**Kick-off memo: benchtop plasmid purification workstation**

Contract laboratories and university core facilities tie up skilled staff for hours pumping bacterial lysate through resin. They want an enclosed two-channel benchtop pipetting robot that purifies plasmid DNA from one to four pellets unattended. We plan 100 a year.

What it must do:
- Draw 20 mL per channel in one stroke, at 100 mL/min or faster, in steps no coarser than 10 µL.
- Use existing consumables. Tips are 145 mm long, with a 20 mm mouth, a 22 mm collar 24.5 mm high and an 18 mm barrel. Resin columns share that collar and barrel and are 126 mm long.
- Seat both tips or columns at once, at up to 75 N each, and carry 0.15 kg in all.
- Travel at 200 mm/s across the deck and 60 mm/s vertically.
- Hold at least 30 conical 50 mL tubes, 14 tips, four elution tubes, 1 L of wash buffer and four filter trays (body 84 x 121 mm, rim 88 x 131 mm).
- Dry columns with the customer's pump, 0.8 bar below atmosphere, even when only one column is fitted.

Where it lives:
- Cabinet at most 600 mm wide, 800 deep and 920 high; 950 wide with its screen, a bought panel computer with VESA 75 holes.
- At most 65 kg, for a team lift.
- 230 V mains, 100 W without computer and pump.
- A 2 L spill of salt buffer must stay inside, away from the electrics, and be emptied without clearing the deck.
- Opening the enclosure must remove drive power, even after one fault in the stop circuit. Nothing may drop.
- IEC 61010-1 applies.

We are a typical small instrument builder: machining, sheet metal, welding, printing and assembly in house, with outside suppliers for extrusions, castings, mouldings, coatings, electronics and motion components.

---

**1. What one run asks of the machine**

The hardest moment isn't pipetting but picking up two tips: 2 x 75 = 150 N upward on the nozzles. The payload is only 0.15 kg. I estimate the moving masses at 3.4 kg for the bridge, 1.9 kg for the carriage and 3.7 kg for the head.

**2. A deck laid out round two nozzles**

The nozzles stand 50 mm apart, so every pair of seats does too. Staggered tube rows, 24.2 mm apart, leave 5.3 mm between 29.5 mm holes. That gives 34 tubes and 16 tips. The four filter bays are 95.3 mm apart, so the head needs 3 x 95.3 = 286 mm of X travel. From the rear tips to the bays is 357 mm; Y travel is 380 mm.

The deck top is at z 170 and the tubes stand on a floor at z 70. Racked tips end 9.5 mm above the drip tray's rear rim, so the tray slides out under a loaded deck. Seven 5 mm plates lie in a milled frame, located by pins.

**3. Air moves the sample**

A liquid-filled syringe line would need priming, and washing between samples. I use air displacement, with a replaceable filter in each nozzle.

- A 23 mm bore and 50 mm stroke give 415 mm² x 50 mm = 20.8 mL. The hanging liquid stretches the 29 mL or so of air above it by about 1%, or 0.3 mL, which leaves 20.5 mL.
- An 18 mm bore would need a 79 mm stroke and a taller head. A 30 mm bore would widen the 41 mm cylinder flanges to about 48 mm, leaving 2 mm between them.
- A 2 mm lead screw gives 0.01 mm a full step, or 4.2 µL. At 5 mm/s it pumps 125 mL/min.
- Even a full vacuum pulls only 0.1 N/mm² x 415 mm² = 42 N, against 100 N rated.

The last 10 mm of plunger travel pushes two spring-loaded rods and a plate that strips the tip. The lower seal sits 7 mm inside the tip, so 10 mm frees it. A separate ejector motor would add weight and cable.

**4. Two beams instead of one arm**

An arm from one side, 382 mm long, would put 150 N x 382 mm = 57 N m of roll on its two guide blocks. Play of 0.01 mm across a 15 mm rail would become 0.25 mm at its far end. I carry the bridge at both ends.

- The X beam is 50 mm square tube with 8 mm walls. Its second moment is 409,000 mm⁴, so 150 N bends it 0.006 mm at mid-span.
- The nozzles are 119 mm ahead of the X rail. Roll is 17.9 N m, or about 600 N a block across the 15 mm rail, against a 4.61 kN rating.
- Each Y beam is a 40 x 65 mm channel that shelters its rail and belt.

**5. One motor keeps both sides square**

Two open-loop Y motors could lose steps separately and rack the bridge. One double-shaft stepper drives both belts through cross shafts.

| Axis | Needed | Available |
|---|---|---|
| Y | 9.2 kg x 1 m/s² = 9 N, plus friction | 75 N rated; 1.2 N m / 7.64 mm = 157 N at standstill |
| X | 5.8 kg x 1 m/s² = 6 N, plus friction | 30 N rated |
| Z | 150 N seating less 36 N head weight = 114 N | 150 N rated, 300 N peak |
| Plunger | 75 N to strip a tip, if that takes as much as seating it, + 11 N of springs = 86 N, plus seal friction | 100 N rated, 200 N peak |

The X belt is set to 15 N a span, to spare the motor's bearing. With the carriage near the motor, one span can go slack at little more than 15 N, so the motor's 30 N rating and 55 N peak aren't fully usable.

**6. A fast Z screw needs a brake**

At 60 mm/s a 2 mm lead would turn at 1,800 rpm. A 4 mm lead halves that but can run back under the head's weight. A power-off brake of 0.3 N m holds it; the 38 N of head and payload x 4 mm / 2π is only 0.024 N m. Two 12 mm rails guide the head.

**7. Wet below, dry behind**

A 3 mm kerb turns spills through the deck frame's windows into the tray, which holds 394 x 487 x 13 mm = 2.5 L. 2 L comes within 2.6 mm of the tray's rim, and a tray so full may slosh when it is pulled out. A plugged 20 mm hole in the plinth, above the tray's front, therefore takes the hose of a hand pump, which must come with the machine but isn't in the model yet, and draws off most of the liquid first.

The electronics stand behind the deck in a bay with a bonded sill, drip lips and a gasketed cover. From a plain cover liquid would run off the side lips onto the base plate, which has no rim and carries the vacuum valve. A bar 5 mm wide and 10 mm high, bedded in sealant, therefore runs along each side up to the rear flange, and the cover drains only forward into the tray. The base, rear wall, bay wall and cover are earthed.

Each drying well draws through a 1 mm orifice. An empty well admits about 0.79 mm² x 199 m/s x 0.85 = 8 L/min, so the other well can keep its vacuum.

**8. A door that cuts the drives**

Two door switches each hold a relay. Their contacts are in series in the supply to the motor drivers, brake, valve and pump relay. One stuck contact still leaves the other. A stop button at the right of the plinth has a contact in each door channel, so that a run can be stopped with the door shut. After either stop the controller waits for a new start at the screen. The controller reads both channels and won't restart after a fault.

**9. Light enough to lift**

The frame is aluminium and the glazing 4 mm acrylic. Glass side panels alone would add 4.2 L x 1.3 kg/L = 5.5 kg.

**10. Making 100 a year**

Mould and die-casting tools don't suit this volume; programs and drill jigs do.

- **Extrusions, 6063:** cabinet frame, gantry posts and Y beams are sawn, drilled and tapped, and milled where needed. The cabinet frame takes 5.5 m each.
- **Milled 6061:** towers, bridge ends, column, saddle and head plates. Bearing seats are bored and dowel holes reamed, so alignment comes from the parts.
- **Laser-cut 5052, bent where needed:** deck plates, covers and bay wall. Reliefs keep the bends clear of each other.
- **Stainless:** 304 for the welded tray and spun cup; 303 for turned nozzles and stub shafts.
- **Hard-anodised 6061:** pistons and cylinders, with ground bores.
- **Acetal:** the drying station, milled.
- **Bought:** motors, rails, belts, bearings, couplings, cable chains, power supply, valve, switches, stop button and computer.

**11. Cables and hoses**

One chain outside the right Y beam reaches the bridge; a second reaches the carriage. A loop of the head cable takes up the Z stroke. Vacuum hoses run from the drying station through the valve to a rear fitting.

**12. Assembly and service**

1. Fit feet, sill, electrics and bay wall to the base.
2. Build the deck with its drying station and screw it down.
3. Dowel the posts; add the Y beams, built on the bench.
4. Fit the bridge, then the rear tie and Y motor. Square the bridge before clamping the couplings.
5. Add the Z unit, then the leak-tested pump head on its dowels.
6. Fit chains and cables, cabinet frame and rear wall. Wire the open bay, then close it.
7. Splice the stop button into the door switches' leads and fit it with the plinth. Add tray, door, glazing and screen.
8. Test earthing, and both door channels with the door and with the button; home the axes and teach the deck.

For a new piston ring, the head cover and ejector plate come off, and three screws release the cylinder downward. The head stays on its dowels.

**13. Check against the brief**

The model that follows doesn't yet have the hand pump called for above or the higher kerb called for below; both must be in it before release.

| Target | Verdict |
|---|---|
| 20 mL; 100 mL/min; 10 µL | Met by geometry and rated speed: 20.5 mL, 125 mL/min, 4.2 µL. Dosing accuracy to be tested |
| Existing tips and columns | Met in size; sealing and stripping force to be tested |
| 75 N on each of two nozzles; 0.15 kg | Met by the drive's rating: 150 N, against 38 N to carry the head with 0.15 kg and 114 N to seat tips. Neither load is shown for the Z motor's own bearings, which take both: their maker must state the axial limit, and the thrust is to be tested. If the limit is under 114 N, the screw needs a thrust bearing |
| 200 and 60 mm/s | Rated so; to be tested loaded |
| 30 tubes, 14 tips, 4 elution tubes, 4 trays, 1 L | Met: 34, 16, 4, 4 and about 1.1 L |
| Drying one column alone | To be tested with the customer's pump. It must draw the empty well's 8 L/min of free air at 0.8 bar below atmosphere, besides the column's own flow; its curve must be asked for. A weaker pump calls for a stopper in the empty well |
| Cabinet 600 x 800 x 920 mm | Met: about 535 x 732 x 830 mm over screw heads, stop button and hose fitting |
| 950 mm wide with screen; VESA 75 | Met: about 860 mm at the widest point of its swing |
| 65 kg | To be weighed. The budget is 51.5 kg; my tally is about 57.5 kg, over budget but inside the limit |
| 100 W | To be tested: motor rail 72 W, lamps 8 W, fan 2 W and logic 2.5 W make 84.5 W, which leaves 15.5 W for the home switches, the door relays' coils and losses in the supply and converter. If these take more, the motor rail's limit must come down |
| 2 L spill, emptied under a loaded deck | Tray met: it holds 2.5 L and clears the tips by 9.5 mm. Most of a 2 L spill must be drawn off through the plinth before the tray is moved. Containment not met yet: a sudden spill may top the 3 mm kerb and run onto the base plate, which has no rim and carries the vacuum valve. The kerb must be higher, by how much to be found by pouring 2 L at once onto the loaded deck; that takes thicker stock |
| Power off when opened, one fault allowed; no drop | To be tested: the two relay channels and the brake provide for it |
| IEC 61010-1 | To be tested |

The trade-offs: the door has no lock, so the stopping distance must be measured. If parts still coast when a hand can reach them, the door needs a lock that opens only at standstill. All motors run open loop, and a lost step shows only at the next homing. For unattended runs that stays open: the controller must home between stages and stop on a difference, or the motors need encoders. X and Y have no brakes; a suppressor limits the voltage when someone pushes the bridge by hand.

design.py (build123d, millimetres) builds the pieces and their assembly, and ends with product, the parts list, where each made piece names the folder of its shop programs. Part 1 of 5:

FILE: design.py
import math

from build123d import *


SIDES = (1, -1)  # right, left
X, Y, Z = Vector(1, 0, 0), Vector(0, 1, 0), Vector(0, 0, 1)
THIN, SHEET, DECK_T, PLATE, GLASS = 1.5, 3, 5, 8, 4  # stock thicknesses

# Cabinet
WIDTH, DEPTH, HEIGHT = 530, 710, 830
FOOT_H, FOOT_SEAT, BASE_T = 20, 5.6, 6
FLOOR = FOOT_H + BASE_T
FEET = [(s * 225, y) for s in SIDES for y in (-290, 305)]
BAR, REBATE, PORT = 25, 14, 6.5  # frame profile: side, width of its two glazing rebates, screw line
CORE = BAR - GLASS
REAR, FRONT = DEPTH / 2, -340  # outer faces of the posts
POST_X = WIDTH / 2 - BAR
POST_Y = {1: REAR - BAR, -1: FRONT + BAR}  # inner faces, rear and front
POST_PORTS = (PORT, 16)  # along the profile's diagonal
TOP = HEIGHT - SHEET
RAIL_Z = TOP - BAR
MIDDLE, INSIDE = (POST_Y[1] + POST_Y[-1]) / 2, POST_Y[1] - POST_Y[-1]
SIDE_RAIL_PORT, CROSS_RAIL_PORT = 11.5, 5  # above the rails' undersides
FRONT_STRIP, STRIP_PITCH, END_STRIP_PITCH = 40, 220, 228
PANEL_LEVELS, PLINTH_LEVELS, PLINTH_TOP = (90, 420, 750), (45, 110), 127
STOP_HOLE, STOP_DEEP, STOP_AT = 16, 28, (228, 52)  # the stop button, in the plinth beside the tray
HOSE_HOLE, HOSE_AT = 20, (0, 36)  # in the plinth over the tray's front, for a hand pump's hose
PLAY = 1  # round the acrylic, which grows more than its frame
PANEL_WASHER_T, WASHER_T, LOCK_T, LUG_T = 0.5, 1.6, 0.9, 0.8  # nylon M3, plain M6, split M4 pressed flat, ring terminal

# Door
DOOR_T, DOOR_BAR, DOOR_Z, DOOR_TOP = 12, 30, 130, TOP - 1
DOOR_Y = -DEPTH / 2 + DOOR_T / 2
PIVOT_X = -WIDTH / 2 + DOOR_T / 2
DOOR_H = DOOR_TOP - DOOR_Z
SLOT_W, SLOT_DEEP, DOOR_PORT = 4.3, 6, 17
HINGE_BLOCK_W, HINGE_BLOCK_H, HINGE_LEVELS = 14, 40, (96, 108)
CATCH_X, CATCH_Z, BUMPER_Z, GRIP_Z = 259.5, 470, 440, 540
DOOR_SWITCH_X, DOOR_SWITCH_LEVELS = 247, (170, 230)  # one for each channel of the interlock
MAGNET_SEAT = 2  # the magnets stand 1 proud, and 1 apart with the door shut
DOOR_SWING, STAY_X, STAY_W, STAY_SLOT = 110, -129, 18, 8.4  # a slotted stay under the front top bar ends the swing
STAY_Y, STAY_SLEEVES, STAY_WASHER_T = POST_Y[-1] - CORE / 2, (4, 10), 1  # sleeves on the door and on the frame
STAY_Z = RAIL_Z - STAY_SLEEVES[1]
STAY_BRACKET_W, STAY_LEG, STAY_BRACKET_H, STAY_SCREW_H = 30, 5, 18.5, 13

# Screen and adapter
SCREEN_W, SCREEN_H, SCREEN_T, SCREEN_TILT = 305, 240, 38, 10
SCREEN_X, SCREEN_Y, SCREEN_Z = 420.5, -375, 410  # middle of the top front edge
DISPLAY_W, DISPLAY_H, CASE_PITCH, CASE_LINE = 245, 185, 58, 11
VESA = 75  # VESA MIS-D 75, M4
ARM_X, ARM_Y, ARM_Z, ARM_W, ARM_T, ARM_FOOT_H = 293, -320, 315, 28, 20, 40
ARM_SCREW_Y, ARM_SCREW_LEVELS, LEVER_TURN, ARM_SWING = -333, (283, 307), 47, (-2, 70)
STOP_PIN_D, STOP_PIN_L, STOP_PIN_DEEP, STOP_PIN_R, STOP_SLOT = 5, 35, 12, 8.5, 5.4  # ends the arm's swing and keys the lever's washer
STOP_PIN_HOLE = 4.98  # reamed, for a press fit
KEY_WASHER_T, LEVER_STUD, ARM_RELIEF = 4, 40, (23, 0.3)  # inside the relief the clamp's faces don't bear
ADAPTER_L, ADAPTER_W, ADAPTER_H, ADAPTER_LAMP = 130, 50, 31, (-17, -38.5)

# Deck
DECK_Z, SEAM = 170, 0.5  # a racked tip ends 9.5 above the tray's rim
NOZZLE_PITCH, GROUP_PITCH, ROW_PITCH, FIRST_ROW = 50, 122, 24.2, 5.5
TIP_ROWS, DRYING_ROW, PARKING_ROW = (98.6, 106.4), 78.7, 42.5
TUBE_HOLE, TIP_HOLE, DRYING_HOLE = 29.5, 19, 29  # 50 mL conical tubes, 20 mL tips, resin columns
LIFT_HOLE, LIFT_AT = 15, (-191, 98)
DECK_X, LEFT_SEAM, RIGHT_SEAM = 197, -57, 62
DECK_FRONT, DECK_REAR = -181.75, 125
FRAME_X, FRAME_REAR, CORNER_RELIEF = 226, 146, 7  # the frame that the plates lie in
FRAME_T, KERB_W, KERB_H = 15, 2.5, 3  # a kerb all round turns a spill inward, through the frame's windows into the tray
FRAME_Z = DECK_Z + KERB_H - FRAME_T
LEDGE_T = DECK_Z - DECK_T - FRAME_Z
DRYING_SEAM, HOLDER_SEAM, CUP_SEAM = 15, -85, -21
BAY_FRONT, BAY_PITCH, BAY_Y = -333, 95.3, -251
BAY_OPENING, BAY_LEDGE, LEDGE_DEEP = (85, 122, 9), (89, 132, 11), 2
HOLDER_W, HOLDER_D, HOLDER_Y, HOLDER_RISE = 97, 84, -133.7, 3
VIAL_HOLE, VIAL_PITCH, FINGER_HOLE, FINGER_Y, LEG_PITCH = 30, 39, 20, 37.2, (86, 69)
CUP_AT, CUP_RIM, CUP_MOUTH, CUP_FOOT, CUP_H, CUP_T = (127, 45), 136, 123, 108, 115, 0.8
CUP_HOLE, CUP_NOTCH, CUP_NOTCH_AT = 122, 28, (173, 4)
TRAY_X, TRAY_Y, TRAY_H, TRAY_T, TRAY_LIP = 198, (-339, 150), 14, 1, 12  # holds 2.5 L and slides out through the plinth
DECK_LEG_D, DECK_LEG_X, DECK_LEG_YS, DECK_EAR = 12, 212, (112, -140, -318), 8  # beside the tray
RACK_X, RACK_Y, RACK_Z, RACK_T, RACK_FLANGE = 190, (-183, 128), DECK_Z - 100, 2, 15  # the floor that the tubes stand in hangs from the frame
TUBE_GUIDE, TIP_GUIDE = 16, 15
SPACER_D, SPACER_X, SPACER_YS = 10, 183, (116, -30, -168)
DECK_LEG_POINTS, SPACER_POINTS = [[(s * x, y) for s in SIDES for y in ys] for x, ys in ((DECK_LEG_X, DECK_LEG_YS), (SPACER_X, SPACER_YS))]
PLATE_PINS = {  # each plate has a round hole for the first pin and a slot for the second
    "Left rack": [(-186, 70), (-186, -140)],
    "Drying plate": [(-45, 23), (50, 23)],
    "Centre rack": [(-45, 7), (50, 7)],
    "Holder plate": [(-53, HOLDER_Y), (55.5, HOLDER_Y)],
    "Cup plate": [(189, -10), (189, 98)],
    "Right rack": [(186, -60), (186, -140)],
    "Bay plate": [(-180, -326), (180, -326)],
}
PIN_HOLE, PIN_HOLE_DEEP, PIN_SLOT = 4.1, 3.5, 2
FRAME_WINDOWS = [  # x and y; all lie over the tray
    ((-176, -68), (-179.5, 118)), ((-195, -160), (90, 106)), ((-50, 50), (31, 55)), ((-54, 54), (-83, -2)), ((-49, 49), (-177, -90)),
    ((68, 176), (-17, 118)), ((68, 176), (-179.5, -27)), ((-188, 188), (-318, -189))]

# Drying station. A resin column has the tips' collar and barrel, and ends after 126 in a screen 13 across. Seated, its top is 31 above the deck, under the head's cover.
MANIFOLD_L, MANIFOLD_W, MANIFOLD_H, MANIFOLD_Z, DRAIN_H, ELBOW_L, STATION_PORT = 89, 32, 16.5, RACK_Z - 8, 6, 10, 10
GUIDE_H = FRAME_Z - MANIFOLD_Z - MANIFOLD_H
WELL_D, LIP_D, LIP_H, SEAT_RING, SEAT_DEEP, SUMP_D, SUMP_DEEP, ORIFICE = TIP_HOLE, 16, 1.5, (14, 3), 2.6, 14, 2.5, 1


def hole_pair(group, staggered, y):
    """Two seats, one under each nozzle."""
    middle = group * GROUP_PITCH + (1 if staggered else -1) * NOZZLE_PITCH / 4
    return [(middle + s * NOZZLE_PITCH / 2, y) for s in SIDES]


def tube_seats(group, rows, first_staggered):
    return [point for k in rows for point in hole_pair(group, (k % 2 == 0) == first_staggered, FIRST_ROW - k * ROW_PITCH)]


LEFT_TUBES, CENTRE_TUBES, RIGHT_TUBES = tube_seats(-1, range(8), True), tube_seats(0, range(1, 4), False), tube_seats(1, range(2, 8), True)
TIP_SEATS = [point for k in range(4) for odd in (0, 1) for point in hole_pair(-1, odd, TIP_ROWS[odd] - k * ROW_PITCH)]
DRYING_SEATS, PARKING_SEATS = hole_pair(0, True, DRYING_ROW), hole_pair(0, False, PARKING_ROW)

# Electronics bay
BAY_X, BAY_WALL_Y, BAY_FLANGE, SILL = 194, TRAY_Y[1], 19, 10  # a wall round a sill that is bonded and screwed to the base
COVER_STOP_L, LIP_SCREW_Y, LIP_SCREW_DOWN = 3, 197, 9  # the cover is screwed at the rear and at both sides, each screw tight on a self-clinching standoff
BAY_COVER_X, BAY_COVER_Y, BAY_COVER_Z, BAY_LIP, UPSTAND = BAY_X + COVER_STOP_L, 147, DECK_Z + 6, 15, 14  # its lips drip clear of the wall, the front one into the tray
GASKET_T, GASKET_GAP, GASKET_W, GASKET_HOLE = 2, COVER_STOP_L - THIN, 12, 4.5
COVER_RIM = (5, 10)  # width and height of the bars that keep a spill from the cover's side lips
GROMMET_Z, GROMMET_HOLE, GROMMET_SLOT = BAY_COVER_Z - 28, 20, 10  # leads are laid in from above with their plugs on
GROMMETS = [(1, 215), (1, 250), (1, 300), (-1, 300)]  # side, y
SUPPLY_AT, SUPPLY_SIZE, SUPPLY_PITCH = (-116, 215), (129, 97, 30), (105, 77)
RELAY_AT, RELAY_PITCH, VALVE_AT = (-40, 295), 47.6, (-232, 245)
EARTH_POINTS = [(-176, 270 + 11 * k) for k in range(7)]  # supply, inlet, the two outlets, cover, bay wall, rear wall
WALL_EARTH, BAY_EARTH, COVER_EARTH = (-125, 62), (335, 60), (-120, 250)  # x and z, y and z, x and y
BOARD_AT, BOARD_SIZE, BOARD_T, STANDOFF = (80, 230), (170, 110), 1.6, 8
BOARD_HOLES = [(x, s * 50) for x in (-80, 12, 80) for s in SIDES]
PLUGS = {"Y motor": (-60, 48), "X motor": (-30, 48), "Z motor": (0, 48), "head": (45, 48), "fan": (-79, 36), "valve": (-79, 24), "pump": (-79, 12), "Y switch": (-79, -2),
         "24 V": (-78, -30), "Z brake": (79, -6), "X switch": (79, -22), "door 1": (79, -36), "door 2": (69, -36), "USB": (25, -49),
         "right lamp": (55, -48), "left lamp": (-38, -48)}  # on the controller board
WALL_Y = POST_Y[1] + CORE  # inner face of the rear wall
SOCKET_Z, INLET_X, OUTLET_XS, FAN_X, USB_X, BULKHEAD_X = 100, -160, (-110, -60), 60, 150, -225
INLET_CUT, OUTLET_CUT, USB_HOLE, BULKHEAD_HOLE = (27.5, 47.5), (25, 32.5), 22, 10  # IEC 60320 C14 and C13
FAN_S, FAN_T, FAN_PITCH, FAN_FLANGE = 60, 25, 50, 4
VENT_AT, VENT_COUNT, VENT_PITCH, VENT_SLOT = (-94, 140), 25, 7, (20, 3)  # the bay takes its air from the room
P_CLIP_T, P_CLIP_REACH, P_CLIP_WASHER_T = 1.2, 8, 0.8  # its screw lies so far outside the cable
FILTER_X, FILTER_Z, FILTER_D, FILTER_CAP, FILTER_H, FILTER_OFF, CLIP_Z = -140, 585, 28, 38, 105, 20, 605

# Profile rails: width, height, waist, hole pitch; their blocks: height, gap, width, length, steel length, hole pitches, thread depth
RAIL_15, BLOCK_15 = (15, 10, 12.6, 40), (16, 4, 32, 42.1, 26.7, 20, 25, 4)
RAIL_12, BLOCK_12 = (12, 8, 10, 25), (13, 3, 27, 45.4, 32.4, 20, 20, 3.5)
RAIL_SINK, BLOCK_OFFSET, CARRIAGE_HALF, OVERRUN = 4.5, 22, 44, 1
BUFFER, BUMPER, SWITCH_L = 11, 3, 30

# HTD 3M belts, 9 wide, on pulleys of 16 teeth; the X belt is set to 15 N a span, which its motor's bearing takes
TOOTH_PITCH, TEETH, BELT_W, BELT_BACK, BELT_LAND = 3, 16, 9, 0.8, 0.36
PITCH_R = TEETH * TOOTH_PITCH / math.tau
ROLLER_D, SLEEVE_L, BELT_OFF, HUB_D, HUB_END, HUB_SCREW = 16, 16, 9, 14, 13.2, 10.5
BELT_SEAT, CLAMP_T, CLAMP_PITCH, CLAMP_LINE = 8.5, 6, 7, 13
NEMA_17, NEMA_17_PITCH, NEMA_17_PILOT = 42.3, 31, 22
NEMA_23, NEMA_23_PITCH, NEMA_23_PILOT, NEMA_23_L = 56.4, 47.14, 38.1, 56
NUT_CIRCLE, NUT_FLANGE, NUT_BORE = 16, 3.5, 10.5  # Tr8 flange nut

# Y axis
Y_TRAVEL, BRIDGE_Y, BRIDGE_Z = 380, 231, 460
BEAM_X, BEAM_Z, BEAM_W, BEAM_H, BEAM_FRONT, BEAM_REAR = 200, 445, 40, 65, -310, 287
WEB, LOWER_FLANGE, UPPER_FLANGE = 7, 8, 4
WEB_X = BEAM_X + BEAM_W - WEB
BEAM_PORTS = [(36.5, 57), (7, 4), (36.5, 4)]  # in the beam's section
GANTRY_POST_YS = (167, -180)
GANTRY_WALL, GANTRY_BOSS, GANTRY_PORT, POST_CAP_L, POST_CAP_EAR = 2, 10.5, 14.5, 72, 28  # three screws and a dowel at each end of a post
GANTRY_POST_L = BEAM_Z - PLATE - FLOOR
RAIL_SEAT, RAIL_SEAT_W, RAIL_SEAT_RUN = 1, 16, 8  # milled into the web; the rail is pushed down against its lower edge
RAIL_X = WEB_X + RAIL_SEAT
DECK_LAMP_SIZE, DECK_LAMP_X, DECK_LAMP_PITCH = (18, 250, 6), 212, 230  # under the beams, between the posts
Y_RAIL_L, Y_RAIL_Y, Y_RAIL_Z, Y_RAIL_HOLES = 482, 45, 470.5, 12
Y_BELT_X, Y_BELT_Z, FRONT_IDLER_Y, DRIVE_Y, DRIVE_Z = 208.5, 496, -230, 315, 555
ROLLER_OFF = PITCH_R + BELT_BACK + ROLLER_D / 2 + 0.02
TOWER_W, TOWER_BACK, TOWER_Z, TOWER_TOP = 46, 14, 443, 580
POCKET_FLOOR, POCKET_HALF = Y_BELT_X + BELT_OFF - BEAM_X, 11
TOWER_COVER_PORT = (-20, 17)  # from the drive's axis
Y_BUFFER_X, Y_BUFFER_Z, Y_SWITCH_X, Y_SWITCH_Y = 209, 477, 209, 262
Y_STOP_Y = BRIDGE_Y - Y_TRAVEL - CARRIAGE_HALF - OVERRUN - BUFFER
Y_STOP_T, Y_STOP_W, Y_STOP_H, Y_STOP_Z, Y_STOP_PITCH = 10, 30, 30, 469, 16
HOLDER_FOOT, HOLDER_SCREW_YS = 6, (-250, -260)  # belt tensioner
TIE_T, TIE_H, TIE_Z, TIE_X, TIE_LEVELS = 6, 50, 475, 225, (485, 515)
CROSS_D, CROSS_FROM, COUPLING_X, COUPLING_L, CROSS_SCREW = 25, 38, 171, 24, 6
COUPLING_HUB, COUPLING_GRIP = 8, 7.5  # the hubs are half shells, so that a coupling drops out sideways
STUB_FROM, BEARING_FLANGE, CLIP_T = COUPLING_X + COUPLING_L - COUPLING_GRIP, 1.1, 0.7
MOTOR_LEAD_D, MOTOR_LEAD_XS, MOTOR_LEAD_Z = 5, (150, 0), 471.5

# X axis, in the bridge's frame
X_TRAVEL, X_HOME, SPAN, X_BEAM, X_WALL = 286, 143, 382, 50, 8
X_RAIL_L, X_RAIL_Y, X_RAIL_HOLES = 380, -4, 10
X_BELT_Y, X_BELT_Z, X_DRIVE, X_IDLER = X_BEAM / 2 - BELT_OFF, 37, 169, -178
X_PLATE_T, X_PLATE_REAR, RIB_W, RIB_D, RIB_TOP, RIB_LEVELS, RIB_DOWEL_LEVELS = 9, 23, 16, 22, 82, (21, 49, 77), (31, 67)
BRIDGE_PORTS, BRIDGE_DOWEL_PORTS = [(s * y, z) for s in SIDES for y, z in ((10, -46), (21, -20))], [(s * 20.5, -45.5) for s in SIDES]
PULL_THREAD_L, BLOCK_SHOULDER, SHOULDER_T = 6, 3, 4  # a shoulder squares each bridge end and the Z saddle on their blocks
MOUNT_LEVELS, MOUNT_BOTTOM, MOUNT_TOP, X_SWITCH = (-12, -34), -42, 59, (176, 5.5)

# Z axis, in the column's frame, whose z is the lead screw
Z_TRAVEL, Z_LEAD, SCREW_Y, COLUMN_Z = 200, 4, 183, 428
COLUMN_W, COLUMN_FACE, COLUMN_H, Z_FOOT_H = 60, 13, 292, 15
Z_RAIL_L, Z_RAIL_X, Z_RAIL_Z, Z_RAIL_HOLES, Z_BLOCK_Z = 270, 22, 153, 11, 264
SADDLE_W, SADDLE_T, SADDLE_Z, SADDLE_TOP, BOSS_H, BOSS_OUT = 79, 16, 227, 288, 12, 11
Z_MOTOR_L, BRAKE_L, Z_SCREW_L = 48, 24, 300
MOTOR_EYE, BRAKE_EYE_DEEP, TIE_HEAD = 17, 3, 5.2  # the recess and the screw heads in a motor's back
Z_BUFFER, Z_BUMPER, HEAD_LEVELS, HEAD_DOWEL_X = (24, -8), (17.5, -6), (233, 282), 31

# Pump head, in its own frame: midway between the nozzles, under the foot plate
HEAD_Y, HEAD_Z, HEAD_W = 108, 420, 102
BACK_Y = SCREW_Y - SADDLE_T - PLATE - HEAD_Y
BACK_H = COLUMN_Z + SADDLE_TOP - HEAD_Z
SHELF_FRONT, FOOT_T, STEADY_Z, PUMP_PLATE_Z, SHELF_PORTS, SHELF_DOWEL_X = -32, 12, 56, 178, (-38, 0, 38), 16
CHEEK_T, CHEEK_D, CHEEK_TOP = 6, 16, 270  # two flanges make a channel of the back plate
DOSE, EJECT, PUMP_LEAD, PUMP_MOTOR_L, PUMP_SCREW_L = 50, 10, 2, 40, 100  # the whole dose draws 20.8 mL, and a tip holds 22.4
BORE, CYLINDER_D, CYLINDER_TOP, CYLINDER_SPIGOT, SEAL_SEAT, SEAL_GAP = 23, 28, 88, 29, 16, 1.2
FLANGE_D, FLANGE_T, FLANGE_CIRCLE = 41, 8, 35  # a cylinder comes out downward between its ejector rods, and leaves the piston's ring bare
PISTON_Z, PISTON_H, STEM_D, STEM_PILOT, CROSSHEAD_Z = 68, 16, 22, 1.5, 158
PISTON_D, PISTON_RING_Z, PISTON_CORD = BORE - 0.5, 8, 2.5  # only the greased O-ring touches the ground bore
STEM_SEAT, NUT_SEAT = 22.03, 10.25  # in the crosshead
ROD_D, ROD_Y, ROD_TOP, EJECTOR_Z, PUMP_SWITCH_Y = 6, 24, 170, -28.5, 38
PUSH_Z = CROSSHEAD_Z - 1 - DOSE  # top of the clips that the crosshead's bushes push
SPRING_D, SPRING_WIRE, SPRING_COILS, SPRING_FREE = 9, 0.7, 14, 55
SPRING_FITTED = STEADY_Z - CLIP_T - FOOT_T
NOZZLE_D, NOZZLE_L, NOZZLE_LEAD, NOZZLE_THREAD = 19.8, 48.5, (1.5, 4), 14  # for the tips' 20 mm mouth
BARRIER_D, BARRIER_L = 6.7, 10  # a filter in each nozzle's mouth keeps foam and aerosol out of the head; tweezers change it
BARRIER_DRILL, BARRIER_SEAT = (6.4, 8), (6.6, 7.5)  # diameter and depth, drilled and reamed
NOZZLE_RINGS, NOZZLE_CORD, EJECTOR_HOLE = (-32, -35.5), 1.5, 21  # the hole passes the rings, 20.4 across, and meets the tip's rim, 22 across
TIP_L, TIP_COLLAR, TIP_Z = 145, 24.5, EJECTOR_Z  # the tip seats square on the ejector plate
COVER_FRONT, COVER_REAR, COVER_Z, COVER_TOP, LID_NOTCH, COVER_LEVELS = -65, 69, -15, 340, 52, (105, 205, 266)
COVER_SEAM, SEAM_SCREW = -15, 7  # the right side is a panel of its own
JUNCTION_SIZE, JUNCTION_HOLES, JUNCTION_Z = (76, 38), [(s * 33, e * 14) for s in SIDES for e in SIDES], 266
JUNCTION_PLUGS = {"head": (0, 10), "motor 1": (12, -11), "motor 2": (-12, -11), "switch 1": (26, 0), "switch 2": (-26, 0)}
HEAD_CABLE_D, HEAD_CABLE_X = 7, 45
CHANNELS = [s * NOZZLE_PITCH / 2 for s in SIDES]

# Cable chains: pitch, height, width; headings of the links from the fixed end
X_LINK, Y_LINK = (20, 16, 28), (30, 24, 17)
X_HEADINGS = [180 - (k + 0.5) * 180 / 21 for k in range(21)] + [0] * 4
Y_HEADINGS = [180] + [180 - (k + 0.5) * 180 / 6 for k in range(6)] + [0] * 7
X_RADIUS, Y_RADIUS = 38, 55  # where the links' stops meet; the X chain stands in a wide arc with the head at home, and closes up towards the far end
Y_LINK_SHELVES, Y_LANES = (1.5, -4.5), (6.3, -1.5, -7.8)  # three layers of cables, kept apart
Y_CHAIN_X, TROUGH_T, TROUGH_H, CHAIN_FOOT_PITCH, CHAIN_SHELF_END = 249.5, 1, 20, 160, 13  # the lower runs lie on a trough and a shelf
CHAIN_TILT, CHAIN_FLOOR, END_PORTS = 8, 2, (0.6, 1.1)  # the ends' screws, in pitches from the pin


def chain_pins(pitch, headings):
    pins = [Vector()]
    for heading in headings:
        pins.append(pins[-1] + Vector(math.cos(math.radians(heading)), 0, math.sin(math.radians(heading))) * pitch)
    return pins


X_PINS, Y_PINS = chain_pins(X_LINK[0], X_HEADINGS), chain_pins(Y_LINK[0], Y_HEADINGS)


def at(point, z=Z, x=None):
    """A place whose z points the given way."""
    return Plane(point, x_dir=x, z_dir=z).location


def spot(frame, *point):
    """A point of a frame, in the product."""
    return (frame * Pos(*point)).position


# Frames of the sub-assemblies
WORLD = Location()
BASE, DECK, RACK = Pos(0, 0, FOOT_H), Pos(0, 0, DECK_Z), Pos(0, 0, RACK_Z)
POSTS = {(s, e): Pos(s * POST_X, POST_Y[e], FLOOR) for s in SIDES for e in SIDES}
SIDE_RAILS = [Pos(s * POST_X, MIDDLE, RAIL_Z) * Rot(0, 0, 90 - 90 * s) for s in SIDES]
CROSS_RAILS = [Pos(0, POST_Y[e], RAIL_Z) * Rot(0, 0, 90 * e) for e in SIDES]
SIDE_STRIPS = {s: Pos(s * POST_X, 0, TOP) for s in SIDES}
END_STRIPS = {e: Pos(0, POST_Y[e], TOP) for e in SIDES}
WINDOW = Pos(0, MIDDLE, TOP - GLASS)
PANELS = [Pos(s * (WIDTH - GLASS) / 2, MIDDLE, FLOOR) for s in SIDES]
WALL, PLINTH = Pos(0, WALL_Y, FLOOR), Pos(0, POST_Y[-1] - CORE, FLOOR)
STOP_BUTTON, HOSE_PLUG = [PLINTH * at((x, -SHEET, z), -Y, Z) for x, z in (STOP_AT, HOSE_AT)]
STILES = {s: Pos(s * WIDTH / 2, DOOR_Y, DOOR_Z) for s in SIDES}
DOOR_RAILS = [Pos(0, DOOR_Y, DOOR_Z), Pos(0, DOOR_Y, DOOR_TOP) * Rot(0, 180, 0)]
HINGE = Pos(PIVOT_X, DOOR_Y, DOOR_Z - 1)
STAY, STAY_PIN = Pos(STAY_X, STAY_Y, STAY_Z), Pos(0, STAY_Y, STAY_Z)
STAY_BRACKET = Pos(STAY_X, DOOR_Y + DOOR_T / 2, STAY_Z + STAY_SLEEVES[0])
SCREEN = Pos(SCREEN_X, SCREEN_Y, SCREEN_Z) * Rot(-SCREEN_TILT, 0, 0)
ARM, SCREEN_MOUNT = Pos(ARM_X, ARM_Y, ARM_Z), Pos(SCREEN_X, ARM_Y, ARM_Z + ARM_T)
ADAPTER = Pos(420.5, 154.6, 0) * Rot(0, 0, -13)
HOLDER = Pos(0, HOLDER_Y, DECK_Z + HOLDER_RISE)
MANIFOLD = Pos(NOZZLE_PITCH / 4, DRYING_ROW, MANIFOLD_Z)
GUIDE = MANIFOLD * Pos(0, 0, MANIFOLD_H)
TRAY = Pos(0, 0, FLOOR)
BAY = Pos(0, 0, FLOOR)
BAY_COVER = Pos(0, 0, BAY_COVER_Z)
BOARD = Pos(*BOARD_AT, FLOOR + STANDOFF)
GANTRY_POSTS = [Pos(s * (BEAM_X + BEAM_W / 2), y, FLOOR) * Rot(0, 0, 90 - 90 * s) for s in SIDES for y in GANTRY_POST_YS]
POST_CAPS = [post * Pos(0, 0, GANTRY_POST_L) for post in GANTRY_POSTS]
DECK_LAMPS = {s: Pos(s * DECK_LAMP_X, sum(GANTRY_POST_YS) / 2, BEAM_Z) for s in SIDES}
BEAMS = {s: Pos(s * BEAM_X, 0, BEAM_Z) for s in SIDES}
TOWERS = {s: Pos(s * BEAM_X, DRIVE_Y, DRIVE_Z) for s in SIDES}
TENSIONERS = {s: Pos(s * WEB_X, FRONT_IDLER_Y, Y_BELT_Z) * Rot(0, 90 - 90 * s, 0) for s in SIDES}
Y_STOPS = {s: Pos(s * WEB_X, Y_STOP_Y - Y_STOP_T / 2, Y_STOP_Z) * Rot(0, 0, 90 - 90 * s) for s in SIDES}
TIE = Pos(0, DRIVE_Y + TOWER_BACK, TIE_Z)
Y_MOTOR = Pos(NEMA_23_L / 2, DRIVE_Y, DRIVE_Z)
BRIDGE = Pos(0, BRIDGE_Y, BRIDGE_Z)
Y_CARRIAGES = {s: BRIDGE * Rot(0, 0, 90 - 90 * s) * Pos(SPAN / 2, 0, 0) for s in SIDES}
X_MOUNT, IDLER_MOUNT = BRIDGE * Pos(X_DRIVE, X_BEAM / 2, X_BELT_Z), BRIDGE * Pos(X_IDLER, X_BEAM / 2, X_BELT_Z)
CARRIAGE = BRIDGE * Pos(X_HOME, 0, 0)
CLAMPS = [*[Pos(s * Y_BELT_X, BRIDGE_Y + y, Y_BELT_Z - BELT_SEAT) * Rot(0, 0, -90 * s) for s in SIDES for y in (BLOCK_OFFSET, -BLOCK_OFFSET)],  # one on each end of a Y belt
          CARRIAGE * Pos(0, X_BELT_Y, X_BELT_Z - BELT_SEAT)]
COLUMN = Pos(X_HOME, SCREW_Y, COLUMN_Z)
Z_PLATE, SADDLE = COLUMN * Pos(0, 0, COLUMN_H), COLUMN * Pos(0, 0, SADDLE_Z)
HEAD = Pos(X_HOME, HEAD_Y, HEAD_Z)
STEADY, PUMP_PLATE = HEAD * Pos(0, 0, STEADY_Z), HEAD * Pos(0, 0, PUMP_PLATE_Z)
PUMPS = [HEAD * Pos(x, 0, 0) for x in CHANNELS]
JUNCTION = HEAD * at((0, BACK_Y - STANDOFF, JUNCTION_Z), -Y, X)
X_CHAIN = BRIDGE * Pos(28, 32, 65) * Rot(-CHAIN_TILT, 0, 0)
X_CHAIN_END = X_CHAIN * Pos(X_PINS[-1])
CHAIN_ARM = X_MOUNT * Pos(0, PLATE / 2, MOUNT_TOP - X_BELT_Z)
Y_CHAIN_END = Pos(Y_CHAIN_X, 230, BRIDGE_Z + MOUNT_TOP + SHEET + Y_LINK[1] / 2) * Rot(0, 0, 90)
Y_CHAIN = Y_CHAIN_END * Pos(-Y_PINS[-1])
CHAIN_FEET = [Pos(spot(X_CHAIN, X_LINK[0] * sum(END_PORTS) / 2 - x, 0, 0).X, BRIDGE_Y + X_BEAM / 2, BRIDGE_Z) for x in (0, CHAIN_FOOT_PITCH)]
CHAIN_SHELF = X_CHAIN * Pos(0, 0, -X_LINK[1] / 2)
TROUGH = Pos(BEAM_X + BEAM_W, 0, Y_CHAIN.position.Z - Y_LINK[1] / 2)
CHAIN_BRACKET = COLUMN * Pos(spot(X_CHAIN_END, X_LINK[0] * sum(END_PORTS) / 2, 0, 0).X - X_HOME, COLUMN_FACE + PLATE, Z_RAIL_Z + 3.5 * RAIL_12[3])


# ---------------------------------------------------------------- features that many pieces share

UP, DOWN = (Align.CENTER, Align.CENTER, Align.MIN), (Align.CENTER, Align.CENTER, Align.MAX)
CUT = Mode.SUBTRACT
PITCH = {3: 0.5, 4: 0.7, 5: 0.8, 6: 1}
CLEARANCE = {3: 3.4, 4: 4.5, 5: 5.5, 6: 6.6}
COUNTERBORE = {3: 6, 4: 8, 5: 10, 6: 11}
CAP, BUTTON, SUNK = "ISO4762", "ISO7380", "ISO10642"
HEADS = {CAP: {3: (5.5, 3, 2.5), 4: (7, 4, 3), 5: (8.5, 5, 4), 6: (10, 6, 5)}, BUTTON: {3: (5.7, 1.65, 2), 4: (7.6, 2.2, 2.5)}, SUNK: {3: (6.72, 1.86, 2), 4: (8.96, 2.48, 2.5)}}
SCREW_NAMES = {CAP: "Cap screw", BUTTON: "Button screw", SUNK: "Countersunk screw"}
SLIP, PRESS, CLINCH_HOLE = 0.02, 0.02, 4.2  # a dowel's slip fit; a pull dowel's press fit; the hole of an M3 clinch nut or standoff
DRILL_POINT = 0.3  # of the drill's diameter
LEAD_IN, BEARING_SEAT, JOURNAL = 0.4, 16.03, 7.97  # the 688 bearings slide in and are set with retaining compound


def block(x, y, z, mode=Mode.ADD):
    """A box between two values on each axis."""
    with Locations((min(x), min(y), min(z))):
        Box(max(x) - min(x), max(y) - min(y), max(z) - min(z), align=Align.MIN, mode=mode)


def oblong(x, y, radius=0, mode=Mode.ADD):
    """A rectangle between two values on each axis of a sketch."""
    with Locations((sum(x) / 2, sum(y) / 2)):
        if radius:
            RectangleRounded(max(x) - min(x), max(y) - min(y), radius, mode=mode)
        else:
            Rectangle(max(x) - min(x), max(y) - min(y), mode=mode)


def circles(d, points, mode=CUT):
    with Locations(*points):
        Circle(d / 2, mode=mode)


def both(half):
    return (-half, half)


def grid(width, height):
    return [(s * width / 2, e * height / 2) for s in SIDES for e in SIDES]


def in_line(count, pitch):
    return [(k - (count - 1) / 2) * pitch for k in range(count)]


def nearest(sketch, *points):
    """The corners of a sketch that lie nearest to the points."""
    return [sketch.vertices().sort_by_distance((*point, 0))[0] for point in points]


def front(y=0):
    """A sketch plane with x and z as its axes; it faces -y."""
    return Plane.XZ.offset(-y)


def half_section(points):
    """The (radius, z) outline of a turned piece."""
    with BuildSketch(Plane.XZ) as section:
        Polygon(*points, align=None)
    return section.sketch


def bent_section(plane, points, t):
    """Sheet of thickness t along a middle line, with an inside radius of t at each bend."""
    with BuildSketch(plane) as section:
        with BuildLine():
            FilletPolyline(*points, radius=1.5 * t)
        trace(line_width=t)
    return section.sketch


def bore(d, mouths, depth, point=False):
    """Holes that go down the -z of each place; a drilled one ends in the drill's point."""
    with Locations(*mouths):
        Cylinder(d / 2, depth, align=DOWN, mode=CUT)
    if point:
        with Locations(*mouths), Locations((0, 0, -depth)):
            Cone(0, d / 2, DRILL_POINT * d, align=DOWN, mode=CUT)


def lead_in(d, mouths):
    """The chamfer that guides a part into a seat."""
    radius = d / 2 + LEAD_IN
    with Locations(*mouths):
        Cone(0, radius, radius, align=DOWN, mode=CUT)


class Screws:
    """Like screws that go in the same way. The holes of both pieces and the copies come from it.

    points lie on the outer face; grip reaches from there to the tapped piece; sink is the counterbore's depth."""

    patterns = []

    def __init__(self, head, d, length, way, points, grip, sink=0, frame=WORLD, body="frame"):
        self.head, self.d, self.length, self.grip, self.sink, self.body = head, d, length, grip, sink, body
        self.size, self.name = f"{head} M{d}x{length}", f"{SCREW_NAMES[head]} M{d}x{length}"
        self.mouths = [frame * at(point, -way) for point in points]
        self.out = Plane(self.mouths[0]).z_dir
        before = sum(len(other.mouths) for other in Screws.patterns if other.size == self.size)
        self.copies = [f"{self.name}-{before + k + 1}" for k in range(len(points))]
        Screws.patterns.append(self)

    def places(self, frame, down=0):
        return [frame.inverse() * mouth * Pos(0, 0, -down) for mouth in self.mouths]

    def clear(self, frame, d=None):
        """Clearance holes, with their counterbores or countersinks, in the piece that stands at frame."""
        bore(d or CLEARANCE[self.d], self.places(frame), self.grip)
        if self.sink:
            bore(COUNTERBORE[self.d], self.places(frame), self.sink)
        if self.head == SUNK:
            radius = HEADS[SUNK][self.d][0] / 2 + 0.05
            with Locations(*self.places(frame)):
                Cone(0, radius, radius, align=DOWN, mode=CUT)

    def tap(self, frame, through=None):
        """Tapped holes in the piece that stands at frame: through a wall, or blind."""
        pitch, mouths = PITCH[self.d], self.places(frame, self.grip)
        depth = through or math.ceil(2 * (self.length - self.grip + self.sink + 1.5 * pitch)) / 2
        bore(self.d, mouths, depth)
        if not through:
            bore(self.d - pitch, mouths, depth + 3 * pitch, point=True)

    def clinch(self, frame, sheet):
        """Holes for their clinch nuts or standoffs in the sheet that stands at frame."""
        bore(CLINCH_HOLE, self.places(frame, self.grip), sheet)

    def nuts(self, sheet):
        """Where those nuts stand, behind the sheet."""
        return [place * Rot(180, 0, 0) for place in self.places(WORLD, self.grip + sheet)]

    def stops(self, sheet):
        """Where those standoffs stand: flush with the sheet's back, and reaching to the outer piece."""
        return self.places(WORLD, self.grip + sheet)

    def threads(self, frame, depth):
        """The same holes, as a bought piece lists them."""
        return [thread(False, self.d, PITCH[self.d], mouth.position, spot(mouth, 0, 0, -depth)) for mouth in self.places(frame, self.grip)]


class Dowels:
    """Like pins across a joint: ISO 2338, or DIN 7979 with a thread to pull them by.

    points lie on the joint's face; the pins are pressed so deep into the piece that way leads into, and slip into the other."""

    patterns = []

    def __init__(self, d, length, way, points, deep, frame=WORLD, body="frame", pull=False):
        self.d, self.length, self.deep, self.body, self.pull = d, length, deep, body, pull
        self.hole = d - PRESS if pull else d
        self.size, self.name = f"{'DIN7979' if pull else 'ISO2338'} {d}x{length}", f"{'Pull dowel' if pull else 'Dowel'} {d}x{length}"
        self.mouths = [frame * at(point, -way) for point in points]
        self.out = Plane(self.mouths[0]).z_dir
        before = sum(len(other.mouths) for other in Dowels.patterns if other.size == self.size)
        self.copies = [f"{self.name}-{before + k + 1}" for k in range(len(points))]
        Dowels.patterns.append(self)

    def places(self, frame):
        return [frame.inverse() * mouth for mouth in self.mouths]

    def seat(self, frame, through=False):
        """Reamed holes that they are pressed into, in the piece that stands at frame."""
        bore(self.hole, self.places(frame), self.deep + (0 if through else 1), point=not through)

    def clear(self, frame, reach):
        """Reamed holes through the piece that slips over them."""
        bore(self.d + SLIP, [place * Rot(180, 0, 0) for place in self.places(frame)], reach)


def thread(male, d, pitch, start, end):
    return {"male": male, "d": d, "pitch": pitch, "from": numbers(start), "to": numbers(end)}


def numbers(vector):
    return [round(value, 4) + 0 for value in vector]


# ---------------------------------------------------------------- screw and dowel patterns

WALL_FACE = WALL_Y + THIN
FOOT_SCREWS = Screws(CAP, 6, 12, Z, [(x, y, FOOT_H - FOOT_SEAT) for x, y in FEET], FOOT_SEAT)
POST_SCREWS = Screws(CAP, 5, 16, Z, [(s * (POST_X + port), POST_Y[e] + e * port, FOOT_H) for s, e in POSTS for port in POST_PORTS], BASE_T)
SIDE_RAIL_SCREWS = {e: Screws(CAP, 4, 25, -Y * e, [(s * (POST_X + PORT), POST_Y[e] + e * CORE, RAIL_Z + SIDE_RAIL_PORT) for s in SIDES], CORE, 4.5) for e in SIDES}
CROSS_RAIL_SCREWS = {s: Screws(CAP, 4, 25, -X * s, [(s * (POST_X + CORE), POST_Y[e] + e * PORT, RAIL_Z + CROSS_RAIL_PORT) for e in SIDES], CORE, 4.5) for s in SIDES}
CORNER_SCREWS = Screws(SUNK, 3, 8, -Z, [(s * (POST_X + PORT), POST_Y[e] + e * PORT, HEIGHT) for s, e in POSTS], SHEET)
STRIP_SCREWS = Screws(SUNK, 3, 12, -Z, [(s * (POST_X + PORT), MIDDLE + y, HEIGHT) for s in SIDES for y in in_line(2, STRIP_PITCH)]
                      + [(x, POST_Y[e] + e * PORT, HEIGHT) for e in SIDES for x in in_line(3, END_STRIP_PITCH)], SHEET + GLASS)
PANEL_SCREWS = {s: Screws(BUTTON, 3, 10, -X * s, [(s * (WIDTH / 2 + PANEL_WASHER_T), POST_Y[e] + e * PORT, z) for e in SIDES for z in PANEL_LEVELS], GLASS + PANEL_WASHER_T)
                for s in SIDES}
WALL_SCREWS = Screws(BUTTON, 3, 8, -Y, [(s * (POST_X + PORT), WALL_FACE, z) for s in SIDES for z in PANEL_LEVELS], THIN)
PLINTH_SCREWS = Screws(BUTTON, 3, 8, Y, [(s * (POST_X + PORT), -SHEET, z - FLOOR) for s in SIDES for z in PLINTH_LEVELS], SHEET, frame=PLINTH)
DOOR_SCREWS = {s: Screws(CAP, 4, 25, -X * s, [(0, 0, DOOR_PORT), (0, 0, DOOR_H - DOOR_PORT)], DOOR_BAR, 13.5, STILES[s], "door") for s in SIDES}
HINGE_SCREWS = Screws(CAP, 4, 16, Y, [(-WIDTH / 2 + HINGE_BLOCK_W / 2, -DEPTH / 2, z) for z in HINGE_LEVELS], FRONT + DEPTH / 2, 5)
PIVOT_SCREW = Screws(SUNK, 3, 8, -Z, [(PIVOT_X, DOOR_Y, HEIGHT)], SHEET)
STAY_BRACKET_SCREWS = Screws(BUTTON, 4, 8, -Y, [(x, SHEET, STAY_SCREW_H) for x in both(8)], SHEET, 0, STAY_BRACKET, "door")
STAY_SCREWS = [Screws(CAP, 4, length, Z, [(0, 0, -STAY_WASHER_T)], sleeve + STAY_WASHER_T, 0, frame, body)
               for length, sleeve, frame, body in zip((10, 16), STAY_SLEEVES, (STAY, STAY_PIN), ("door", "frame"))]
ARM_FOOT_L = ARM_X + ARM_W / 2 - WIDTH / 2
ARM_SCREWS = Screws(CAP, 5, 16, -X, [(WIDTH / 2 + ARM_FOOT_L, ARM_SCREW_Y, z) for z in ARM_SCREW_LEVELS], ARM_FOOT_L, ARM_FOOT_L - 8)
MOUNT_SCREW = Screws(CAP, 6, 16, -Z, [(0, 0, SHEET + WASHER_T)], SHEET + WASHER_T, 0, SCREEN_MOUNT, "screen arm")
VESA_SCREWS = Screws(BUTTON, 4, 10, -Y, [(x, SCREEN_T + SHEET, z - SCREEN_H / 2) for x, z in grid(VESA, VESA)], SHEET, 0, SCREEN, "screen arm")

DECK_FOOT_SCREWS = Screws(CAP, 4, 16, Z, [(x, y, FOOT_H) for x, y in DECK_LEG_POINTS], BASE_T)
DECK_LEG_SCREWS = Screws(SUNK, 4, 20, -Z, [(x, y, DECK_Z) for x, y in DECK_LEG_POINTS], DECK_Z - FRAME_Z)
SPACER_SCREWS = Screws(SUNK, 4, 16, -Z, [(x, y, DECK_Z - DECK_T) for x, y in SPACER_POINTS], LEDGE_T)
RACK_SCREWS = Screws(BUTTON, 4, 10, Z, [(x, y, RACK_Z - RACK_T) for x, y in SPACER_POINTS], RACK_T)
PLATE_DOWELS = Dowels(4, 10, -Z, [(x, y, DECK_Z - DECK_T) for points in PLATE_PINS.values() for x, y in points], LEDGE_T)
LEG_SCREWS = Screws(SUNK, 3, 12, -Z, [(x, y, 0) for x, y in grid(*LEG_PITCH)], DECK_T, frame=HOLDER)
MANIFOLD_SCREWS = Screws(CAP, 4, 25, Z, [(0, y, 0) for y in both(STATION_PORT)], MANIFOLD_H, 4.2, MANIFOLD)
GUIDE_SCREWS = Screws(SUNK, 4, 20, -Z, [(0, y, GUIDE_H + LEDGE_T) for y in both(STATION_PORT)], LEDGE_T, frame=GUIDE)
SILL_X, SILL_Y = BAY_X - THIN, (BAY_WALL_Y + THIN, WALL_Y)
SILL_SCREWS = Screws(CAP, 4, 12, Z, [(s * x, y, FOOT_H) for s in SIDES for x, y in ((SILL_X - SILL / 2, 250), (80, SILL_Y[0] + SILL / 2), (132, SILL_Y[1] - SILL / 2))], BASE_T)
BAY_WALL_SCREWS = {s: Screws(BUTTON, 3, 8, -X * s, [(s * BAY_X, y + 5 * s, FLOOR + SILL / 2) for y in (205, 315)], THIN) for s in SIDES}
WALL_FOOT_SCREWS = Screws(BUTTON, 3, 8, -Y, [(x, WALL_FACE, FLOOR + SILL / 2) for x in in_line(5, 88)], THIN)
BAY_FLANGE_SCREWS = Screws(BUTTON, 3, 6, -Y, [(s * (BAY_X + 12), WALL_FACE, z) for s in SIDES for z in (75, 160)], THIN)
BAY_COVER_SCREWS = Screws(BUTTON, 3, 6, -Y, [(x, WALL_FACE, BAY_COVER_Z + UPSTAND - GASKET_W / 2) for x in in_line(5, 88)], COVER_STOP_L)
LIP_SCREWS = {s: Screws(BUTTON, 3, 6, -X * s, [(s * BAY_COVER_X, LIP_SCREW_Y, -LIP_SCREW_DOWN)], COVER_STOP_L, frame=BAY_COVER) for s in SIDES}
SUPPLY = Pos(*SUPPLY_AT, FLOOR)
SUPPLY_SCREWS = Screws(CAP, 3, 8, Z, [(x, y, -BASE_T) for x, y in grid(*SUPPLY_PITCH)], BASE_T, frame=SUPPLY)  # its maker allows them 2 deep
RELAY = Pos(*RELAY_AT, FLOOR)
RELAY_SCREWS = Screws(CAP, 4, 10, -Z, [(x, 0, 3 + LOCK_T) for x in in_line(2, RELAY_PITCH)], 3 + LOCK_T, frame=RELAY)
EARTH_SCREWS = Screws(BUTTON, 4, 8, -Z, [(x, y, FLOOR + LUG_T + LOCK_T) for x, y in EARTH_POINTS], LUG_T + LOCK_T)
EARTH_SEATS = [*[Pos(x, y, FLOOR) for x, y in EARTH_POINTS], at((*COVER_EARTH, BAY_COVER_Z - THIN), -Z, Y), at((THIN - BAY_X, *BAY_EARTH), X, -Y),
               at((WALL_EARTH[0], WALL_Y, WALL_EARTH[1]), -Y, -X)]  # masked bare
COVER_STUD = EARTH_SEATS[-3] * Pos(0, 0, -THIN)  # pressed in flush and tight
BAY_STUD, WALL_STUD = [Screws(BUTTON, 4, 8, Z, [(0, 0, -THIN)], THIN, frame=seat) for seat in EARTH_SEATS[-2:]]
VALVE = Pos(*VALVE_AT, FLOOR)
VALVE_SCREWS = Screws(CAP, 3, 8, -Z, [(7, y, 3) for y in in_line(2, 40)], 3, frame=VALVE)
BOARD_SCREWS = Screws(BUTTON, 3, 6, -Z, [(x, y, BOARD_T) for x, y in BOARD_HOLES], BOARD_T, frame=BOARD)
FAN = at((FAN_X, WALL_Y, SOCKET_Z), -Y, X)
FAN_SCREWS = Screws(BUTTON, 4, 12, Z, [(x, y, -THIN) for x, y in grid(FAN_PITCH, FAN_PITCH)], THIN + FAN_FLANGE, frame=FAN)
FILTER_CLIP = Pos(FILTER_X, WALL_Y - FILTER_OFF, CLIP_Z)
CLIP_SCREW = Screws(BUTTON, 4, 6, -Y, [(FILTER_X, WALL_FACE, CLIP_Z)], THIN)


def block_holes(size, middle):
    """Tapped holes of a rail's block, as (along, across)."""
    return [(middle + along, across) for along, across in grid(size[5], size[6])]


PAIR_HOLES = [hole for s in SIDES for hole in block_holes(BLOCK_15, s * BLOCK_OFFSET)]
Y_CARRIAGE_T = RAIL_X - BLOCK_15[0] - SPAN / 2
TOWER_D = DRIVE_Y + TOWER_BACK - BEAM_REAR
TOWER_WHEELS = [(0, Y_BELT_Z - DRIVE_Z), (-ROLLER_OFF, Y_BELT_Z - DRIVE_Z + ROLLER_OFF)]  # corner idler, back roller
Y_RAIL_SCREWS = {s: Screws(CAP, 3, 10, X * s, [(s * (RAIL_X - RAIL_15[1]), Y_RAIL_Y + y, Y_RAIL_Z) for y in in_line(Y_RAIL_HOLES, RAIL_15[3])], RAIL_15[1], RAIL_SINK) for s in SIDES}
Y_BLOCK_SCREWS = {s: Screws(CAP, 3, 20, X, [(0, y, Y_RAIL_Z - BRIDGE_Z + z) for y, z in PAIR_HOLES], Y_CARRIAGE_T, 10.5, Y_CARRIAGES[s], "bridge") for s in SIDES}
TOWER_SCREWS = {s: Screws(CAP, 4, 25, -Y, [(s * x, BEAM_REAR + TOWER_D, z) for x, z in BEAM_PORTS], TOWER_D, TOWER_D - 16, BEAMS[s]) for s in SIDES}
END_CAP_SCREWS = {s: Screws(BUTTON, 4, 10, Y, [(s * x, BEAM_FRONT - THIN, z) for x, z in BEAM_PORTS[:2]], THIN, frame=BEAMS[s]) for s in SIDES}
WHEEL_SCREWS = {s: Screws(CAP, 4, 25, X * s, [(0, y, z) for y, z in TOWER_WHEELS], POCKET_FLOOR, frame=TOWERS[s]) for s in SIDES}
TOWER_COVER_SCREWS = {s: Screws(BUTTON, 3, 8, X * s, [(0, *TOWER_COVER_PORT)], THIN, frame=TOWERS[s]) for s in SIDES}
TENSIONER_SCREWS = {s: Screws(CAP, 4, 12, X * s, [(s * (WEB_X - HOLDER_FOOT), y, Y_BELT_Z) for y in HOLDER_SCREW_YS], HOLDER_FOOT) for s in SIDES}
FRONT_IDLER_SCREW = {s: Screws(CAP, 4, 25, X * s, [(s * (Y_BELT_X + BELT_OFF - SLEEVE_L), FRONT_IDLER_Y, Y_BELT_Z)], SLEEVE_L) for s in SIDES}
Y_STOP_SCREWS = {s: Screws(SUNK, 4, 16, -X, [(WEB, 0, z) for z in in_line(2, Y_STOP_PITCH)], WEB, frame=Y_STOPS[s]) for s in SIDES}
TIE_SCREWS = {s: Screws(CAP, 5, 16, -Y, [(s * TIE_X, TIE_T, z - TIE_Z) for z in TIE_LEVELS], TIE_T, frame=TIE) for s in SIDES}

Y_PLATE_SCREWS = Screws(CAP, 4, 16, -Y, [(NEMA_23_L / 2 + PLATE / 2, TIE_T, z - TIE_Z) for z in TIE_LEVELS], TIE_T, frame=TIE)
Y_MOTOR_SCREWS = Screws(CAP, 4, 12, X, [(-5, y, z) for y, z in grid(NEMA_23_PITCH, NEMA_23_PITCH)], 5, frame=Y_MOTOR)
CLAMP_SCREWS = [Screws(CAP, 3, 12, -Z, [(x, -CLAMP_LINE, CLAMP_T) for x in in_line(2, CLAMP_PITCH)], CLAMP_T, frame=frame, body=body)
                for frame, body in zip(CLAMPS, ["bridge"] * 4 + ["carriage"])]
*POST_SCREW_PORTS, POST_DOWEL_PORT = grid(2 * GANTRY_PORT, 2 * GANTRY_PORT)
POST_FOOT_SCREWS = Screws(CAP, 5, 16, Z, [spot(post, x, y, -BASE_T) for post in GANTRY_POSTS for x, y in POST_SCREW_PORTS], BASE_T)
POST_CAP_SCREWS = [Screws(CAP, 4, 12, -Z, [(x, y, PLATE) for x, y in POST_SCREW_PORTS], PLATE, 4.2, cap) for cap in POST_CAPS]
BEAM_SCREWS = {s: Screws(CAP, 5, 16, Z, [spot(cap, 0, y, 0) for cap in caps for y in both(POST_CAP_EAR)], PLATE) for s, caps in zip(SIDES, (POST_CAPS[:2], POST_CAPS[2:]))}
POST_FOOT_DOWELS = Dowels(5, 12, Z, [spot(post, *POST_DOWEL_PORT, 0) for post in GANTRY_POSTS], 6)
POST_CAP_DOWELS = Dowels(5, 20, -Z, [spot(cap, *POST_DOWEL_PORT, 0) for cap in POST_CAPS], 6)  # on through the cap, into the beam
DECK_LAMP_SCREWS = {s: Screws(CAP, 3, 12, Z, [(0, y, -DECK_LAMP_SIZE[2]) for y in in_line(2, DECK_LAMP_PITCH)], DECK_LAMP_SIZE[2], frame=DECK_LAMPS[s]) for s in SIDES}

MOTOR_HOLES = grid(NEMA_17_PITCH, NEMA_17_PITCH)
NUT_HOLES = grid(NUT_CIRCLE / math.sqrt(2), NUT_CIRCLE / math.sqrt(2))
BRIDGE_SCREWS = {s: Screws(CAP, 4, 12, -X, [(PLATE, y, z) for y, z in BRIDGE_PORTS], PLATE, 4.2, Y_CARRIAGES[s], "bridge") for s in SIDES}
BRIDGE_DOWELS = {s: Dowels(5, 16, -X, [(0, y, z) for y, z in BRIDGE_DOWEL_PORTS], PLATE, Y_CARRIAGES[s], "bridge", pull=True) for s in SIDES}  # hold the Z axis plumb
X_RAIL_SCREWS = Screws(CAP, 3, 12, -Z, [(x, X_RAIL_Y, RAIL_15[1]) for x in in_line(X_RAIL_HOLES, RAIL_15[3])], RAIL_15[1], RAIL_SINK, BRIDGE, "bridge")
X_MOUNT_SCREWS = Screws(CAP, 4, 16, -Y, [(x, PLATE, z - X_BELT_Z) for x in both(12) for z in MOUNT_LEVELS], PLATE, 0, X_MOUNT, "bridge")
X_MOTOR_SCREWS = Screws(CAP, 3, 8, Y, [(x, 0, z) for x, z in MOTOR_HOLES], PLATE, 3.5, X_MOUNT, "bridge")
IDLER_MOUNT_SCREWS = Screws(CAP, 4, 16, -Y, [(0, PLATE, z - X_BELT_Z) for z in MOUNT_LEVELS], PLATE, 0, IDLER_MOUNT, "bridge")
X_IDLER_SCREW = Screws(CAP, 4, 25, Y, [(0, -SLEEVE_L, 0)], SLEEVE_L, 0, IDLER_MOUNT, "bridge")
X_PAD = X_BELT_Z - BELT_SEAT
X_BLOCK_SCREWS = Screws(CAP, 3, 8, -Z, [(x, X_RAIL_Y + y, BLOCK_15[0] + X_PLATE_T) for x, y in PAIR_HOLES], X_PLATE_T, 4.5, CARRIAGE, "carriage")
CHAIN_FOOT_SCREWS = Screws(CAP, 4, 20, -Y, [spot(foot, 0, 12, z) for foot in CHAIN_FEET for z in MOUNT_LEVELS], 12, body="bridge")
CHAIN_ARM_SCREWS = Screws(CAP, 3, 8, -Z, [(x, 0, SHEET) for x in both(7)], SHEET, 0, CHAIN_ARM, "bridge")
TROUGH_SCREWS = Screws(BUTTON, 4, 8, -X, [(TROUGH_T, y + port, 7 - TROUGH_H) for y in GANTRY_POST_YS for port in both(GANTRY_PORT)], TROUGH_T, frame=TROUGH)
CHAIN_SHELF_SCREWS = Screws(SUNK, 3, 8, -Z, [(port * X_LINK[0] - CHAIN_FOOT_PITCH, 0, 0) for port in END_PORTS], SHEET, 0, CHAIN_SHELF, "bridge")
CHAIN_BRACKET_SCREWS = Screws(CAP, 4, 10, -Y, [(0, SHEET, z) for z in (0, RAIL_12[3])], SHEET, 0, CHAIN_BRACKET, "carriage")


def chain_end_screws(link, frame, body, length, under=0):
    return Screws(BUTTON, 3, length, -Z, [(port * link[0], 0, CHAIN_FLOOR - link[1] / 2) for port in END_PORTS], CHAIN_FLOOR + under, 0, frame, body)


X_FIXED_SCREWS, X_MOVING_SCREWS = chain_end_screws(X_LINK, X_CHAIN, "bridge", 10, SHEET), chain_end_screws(X_LINK, X_CHAIN_END, "carriage", 6)
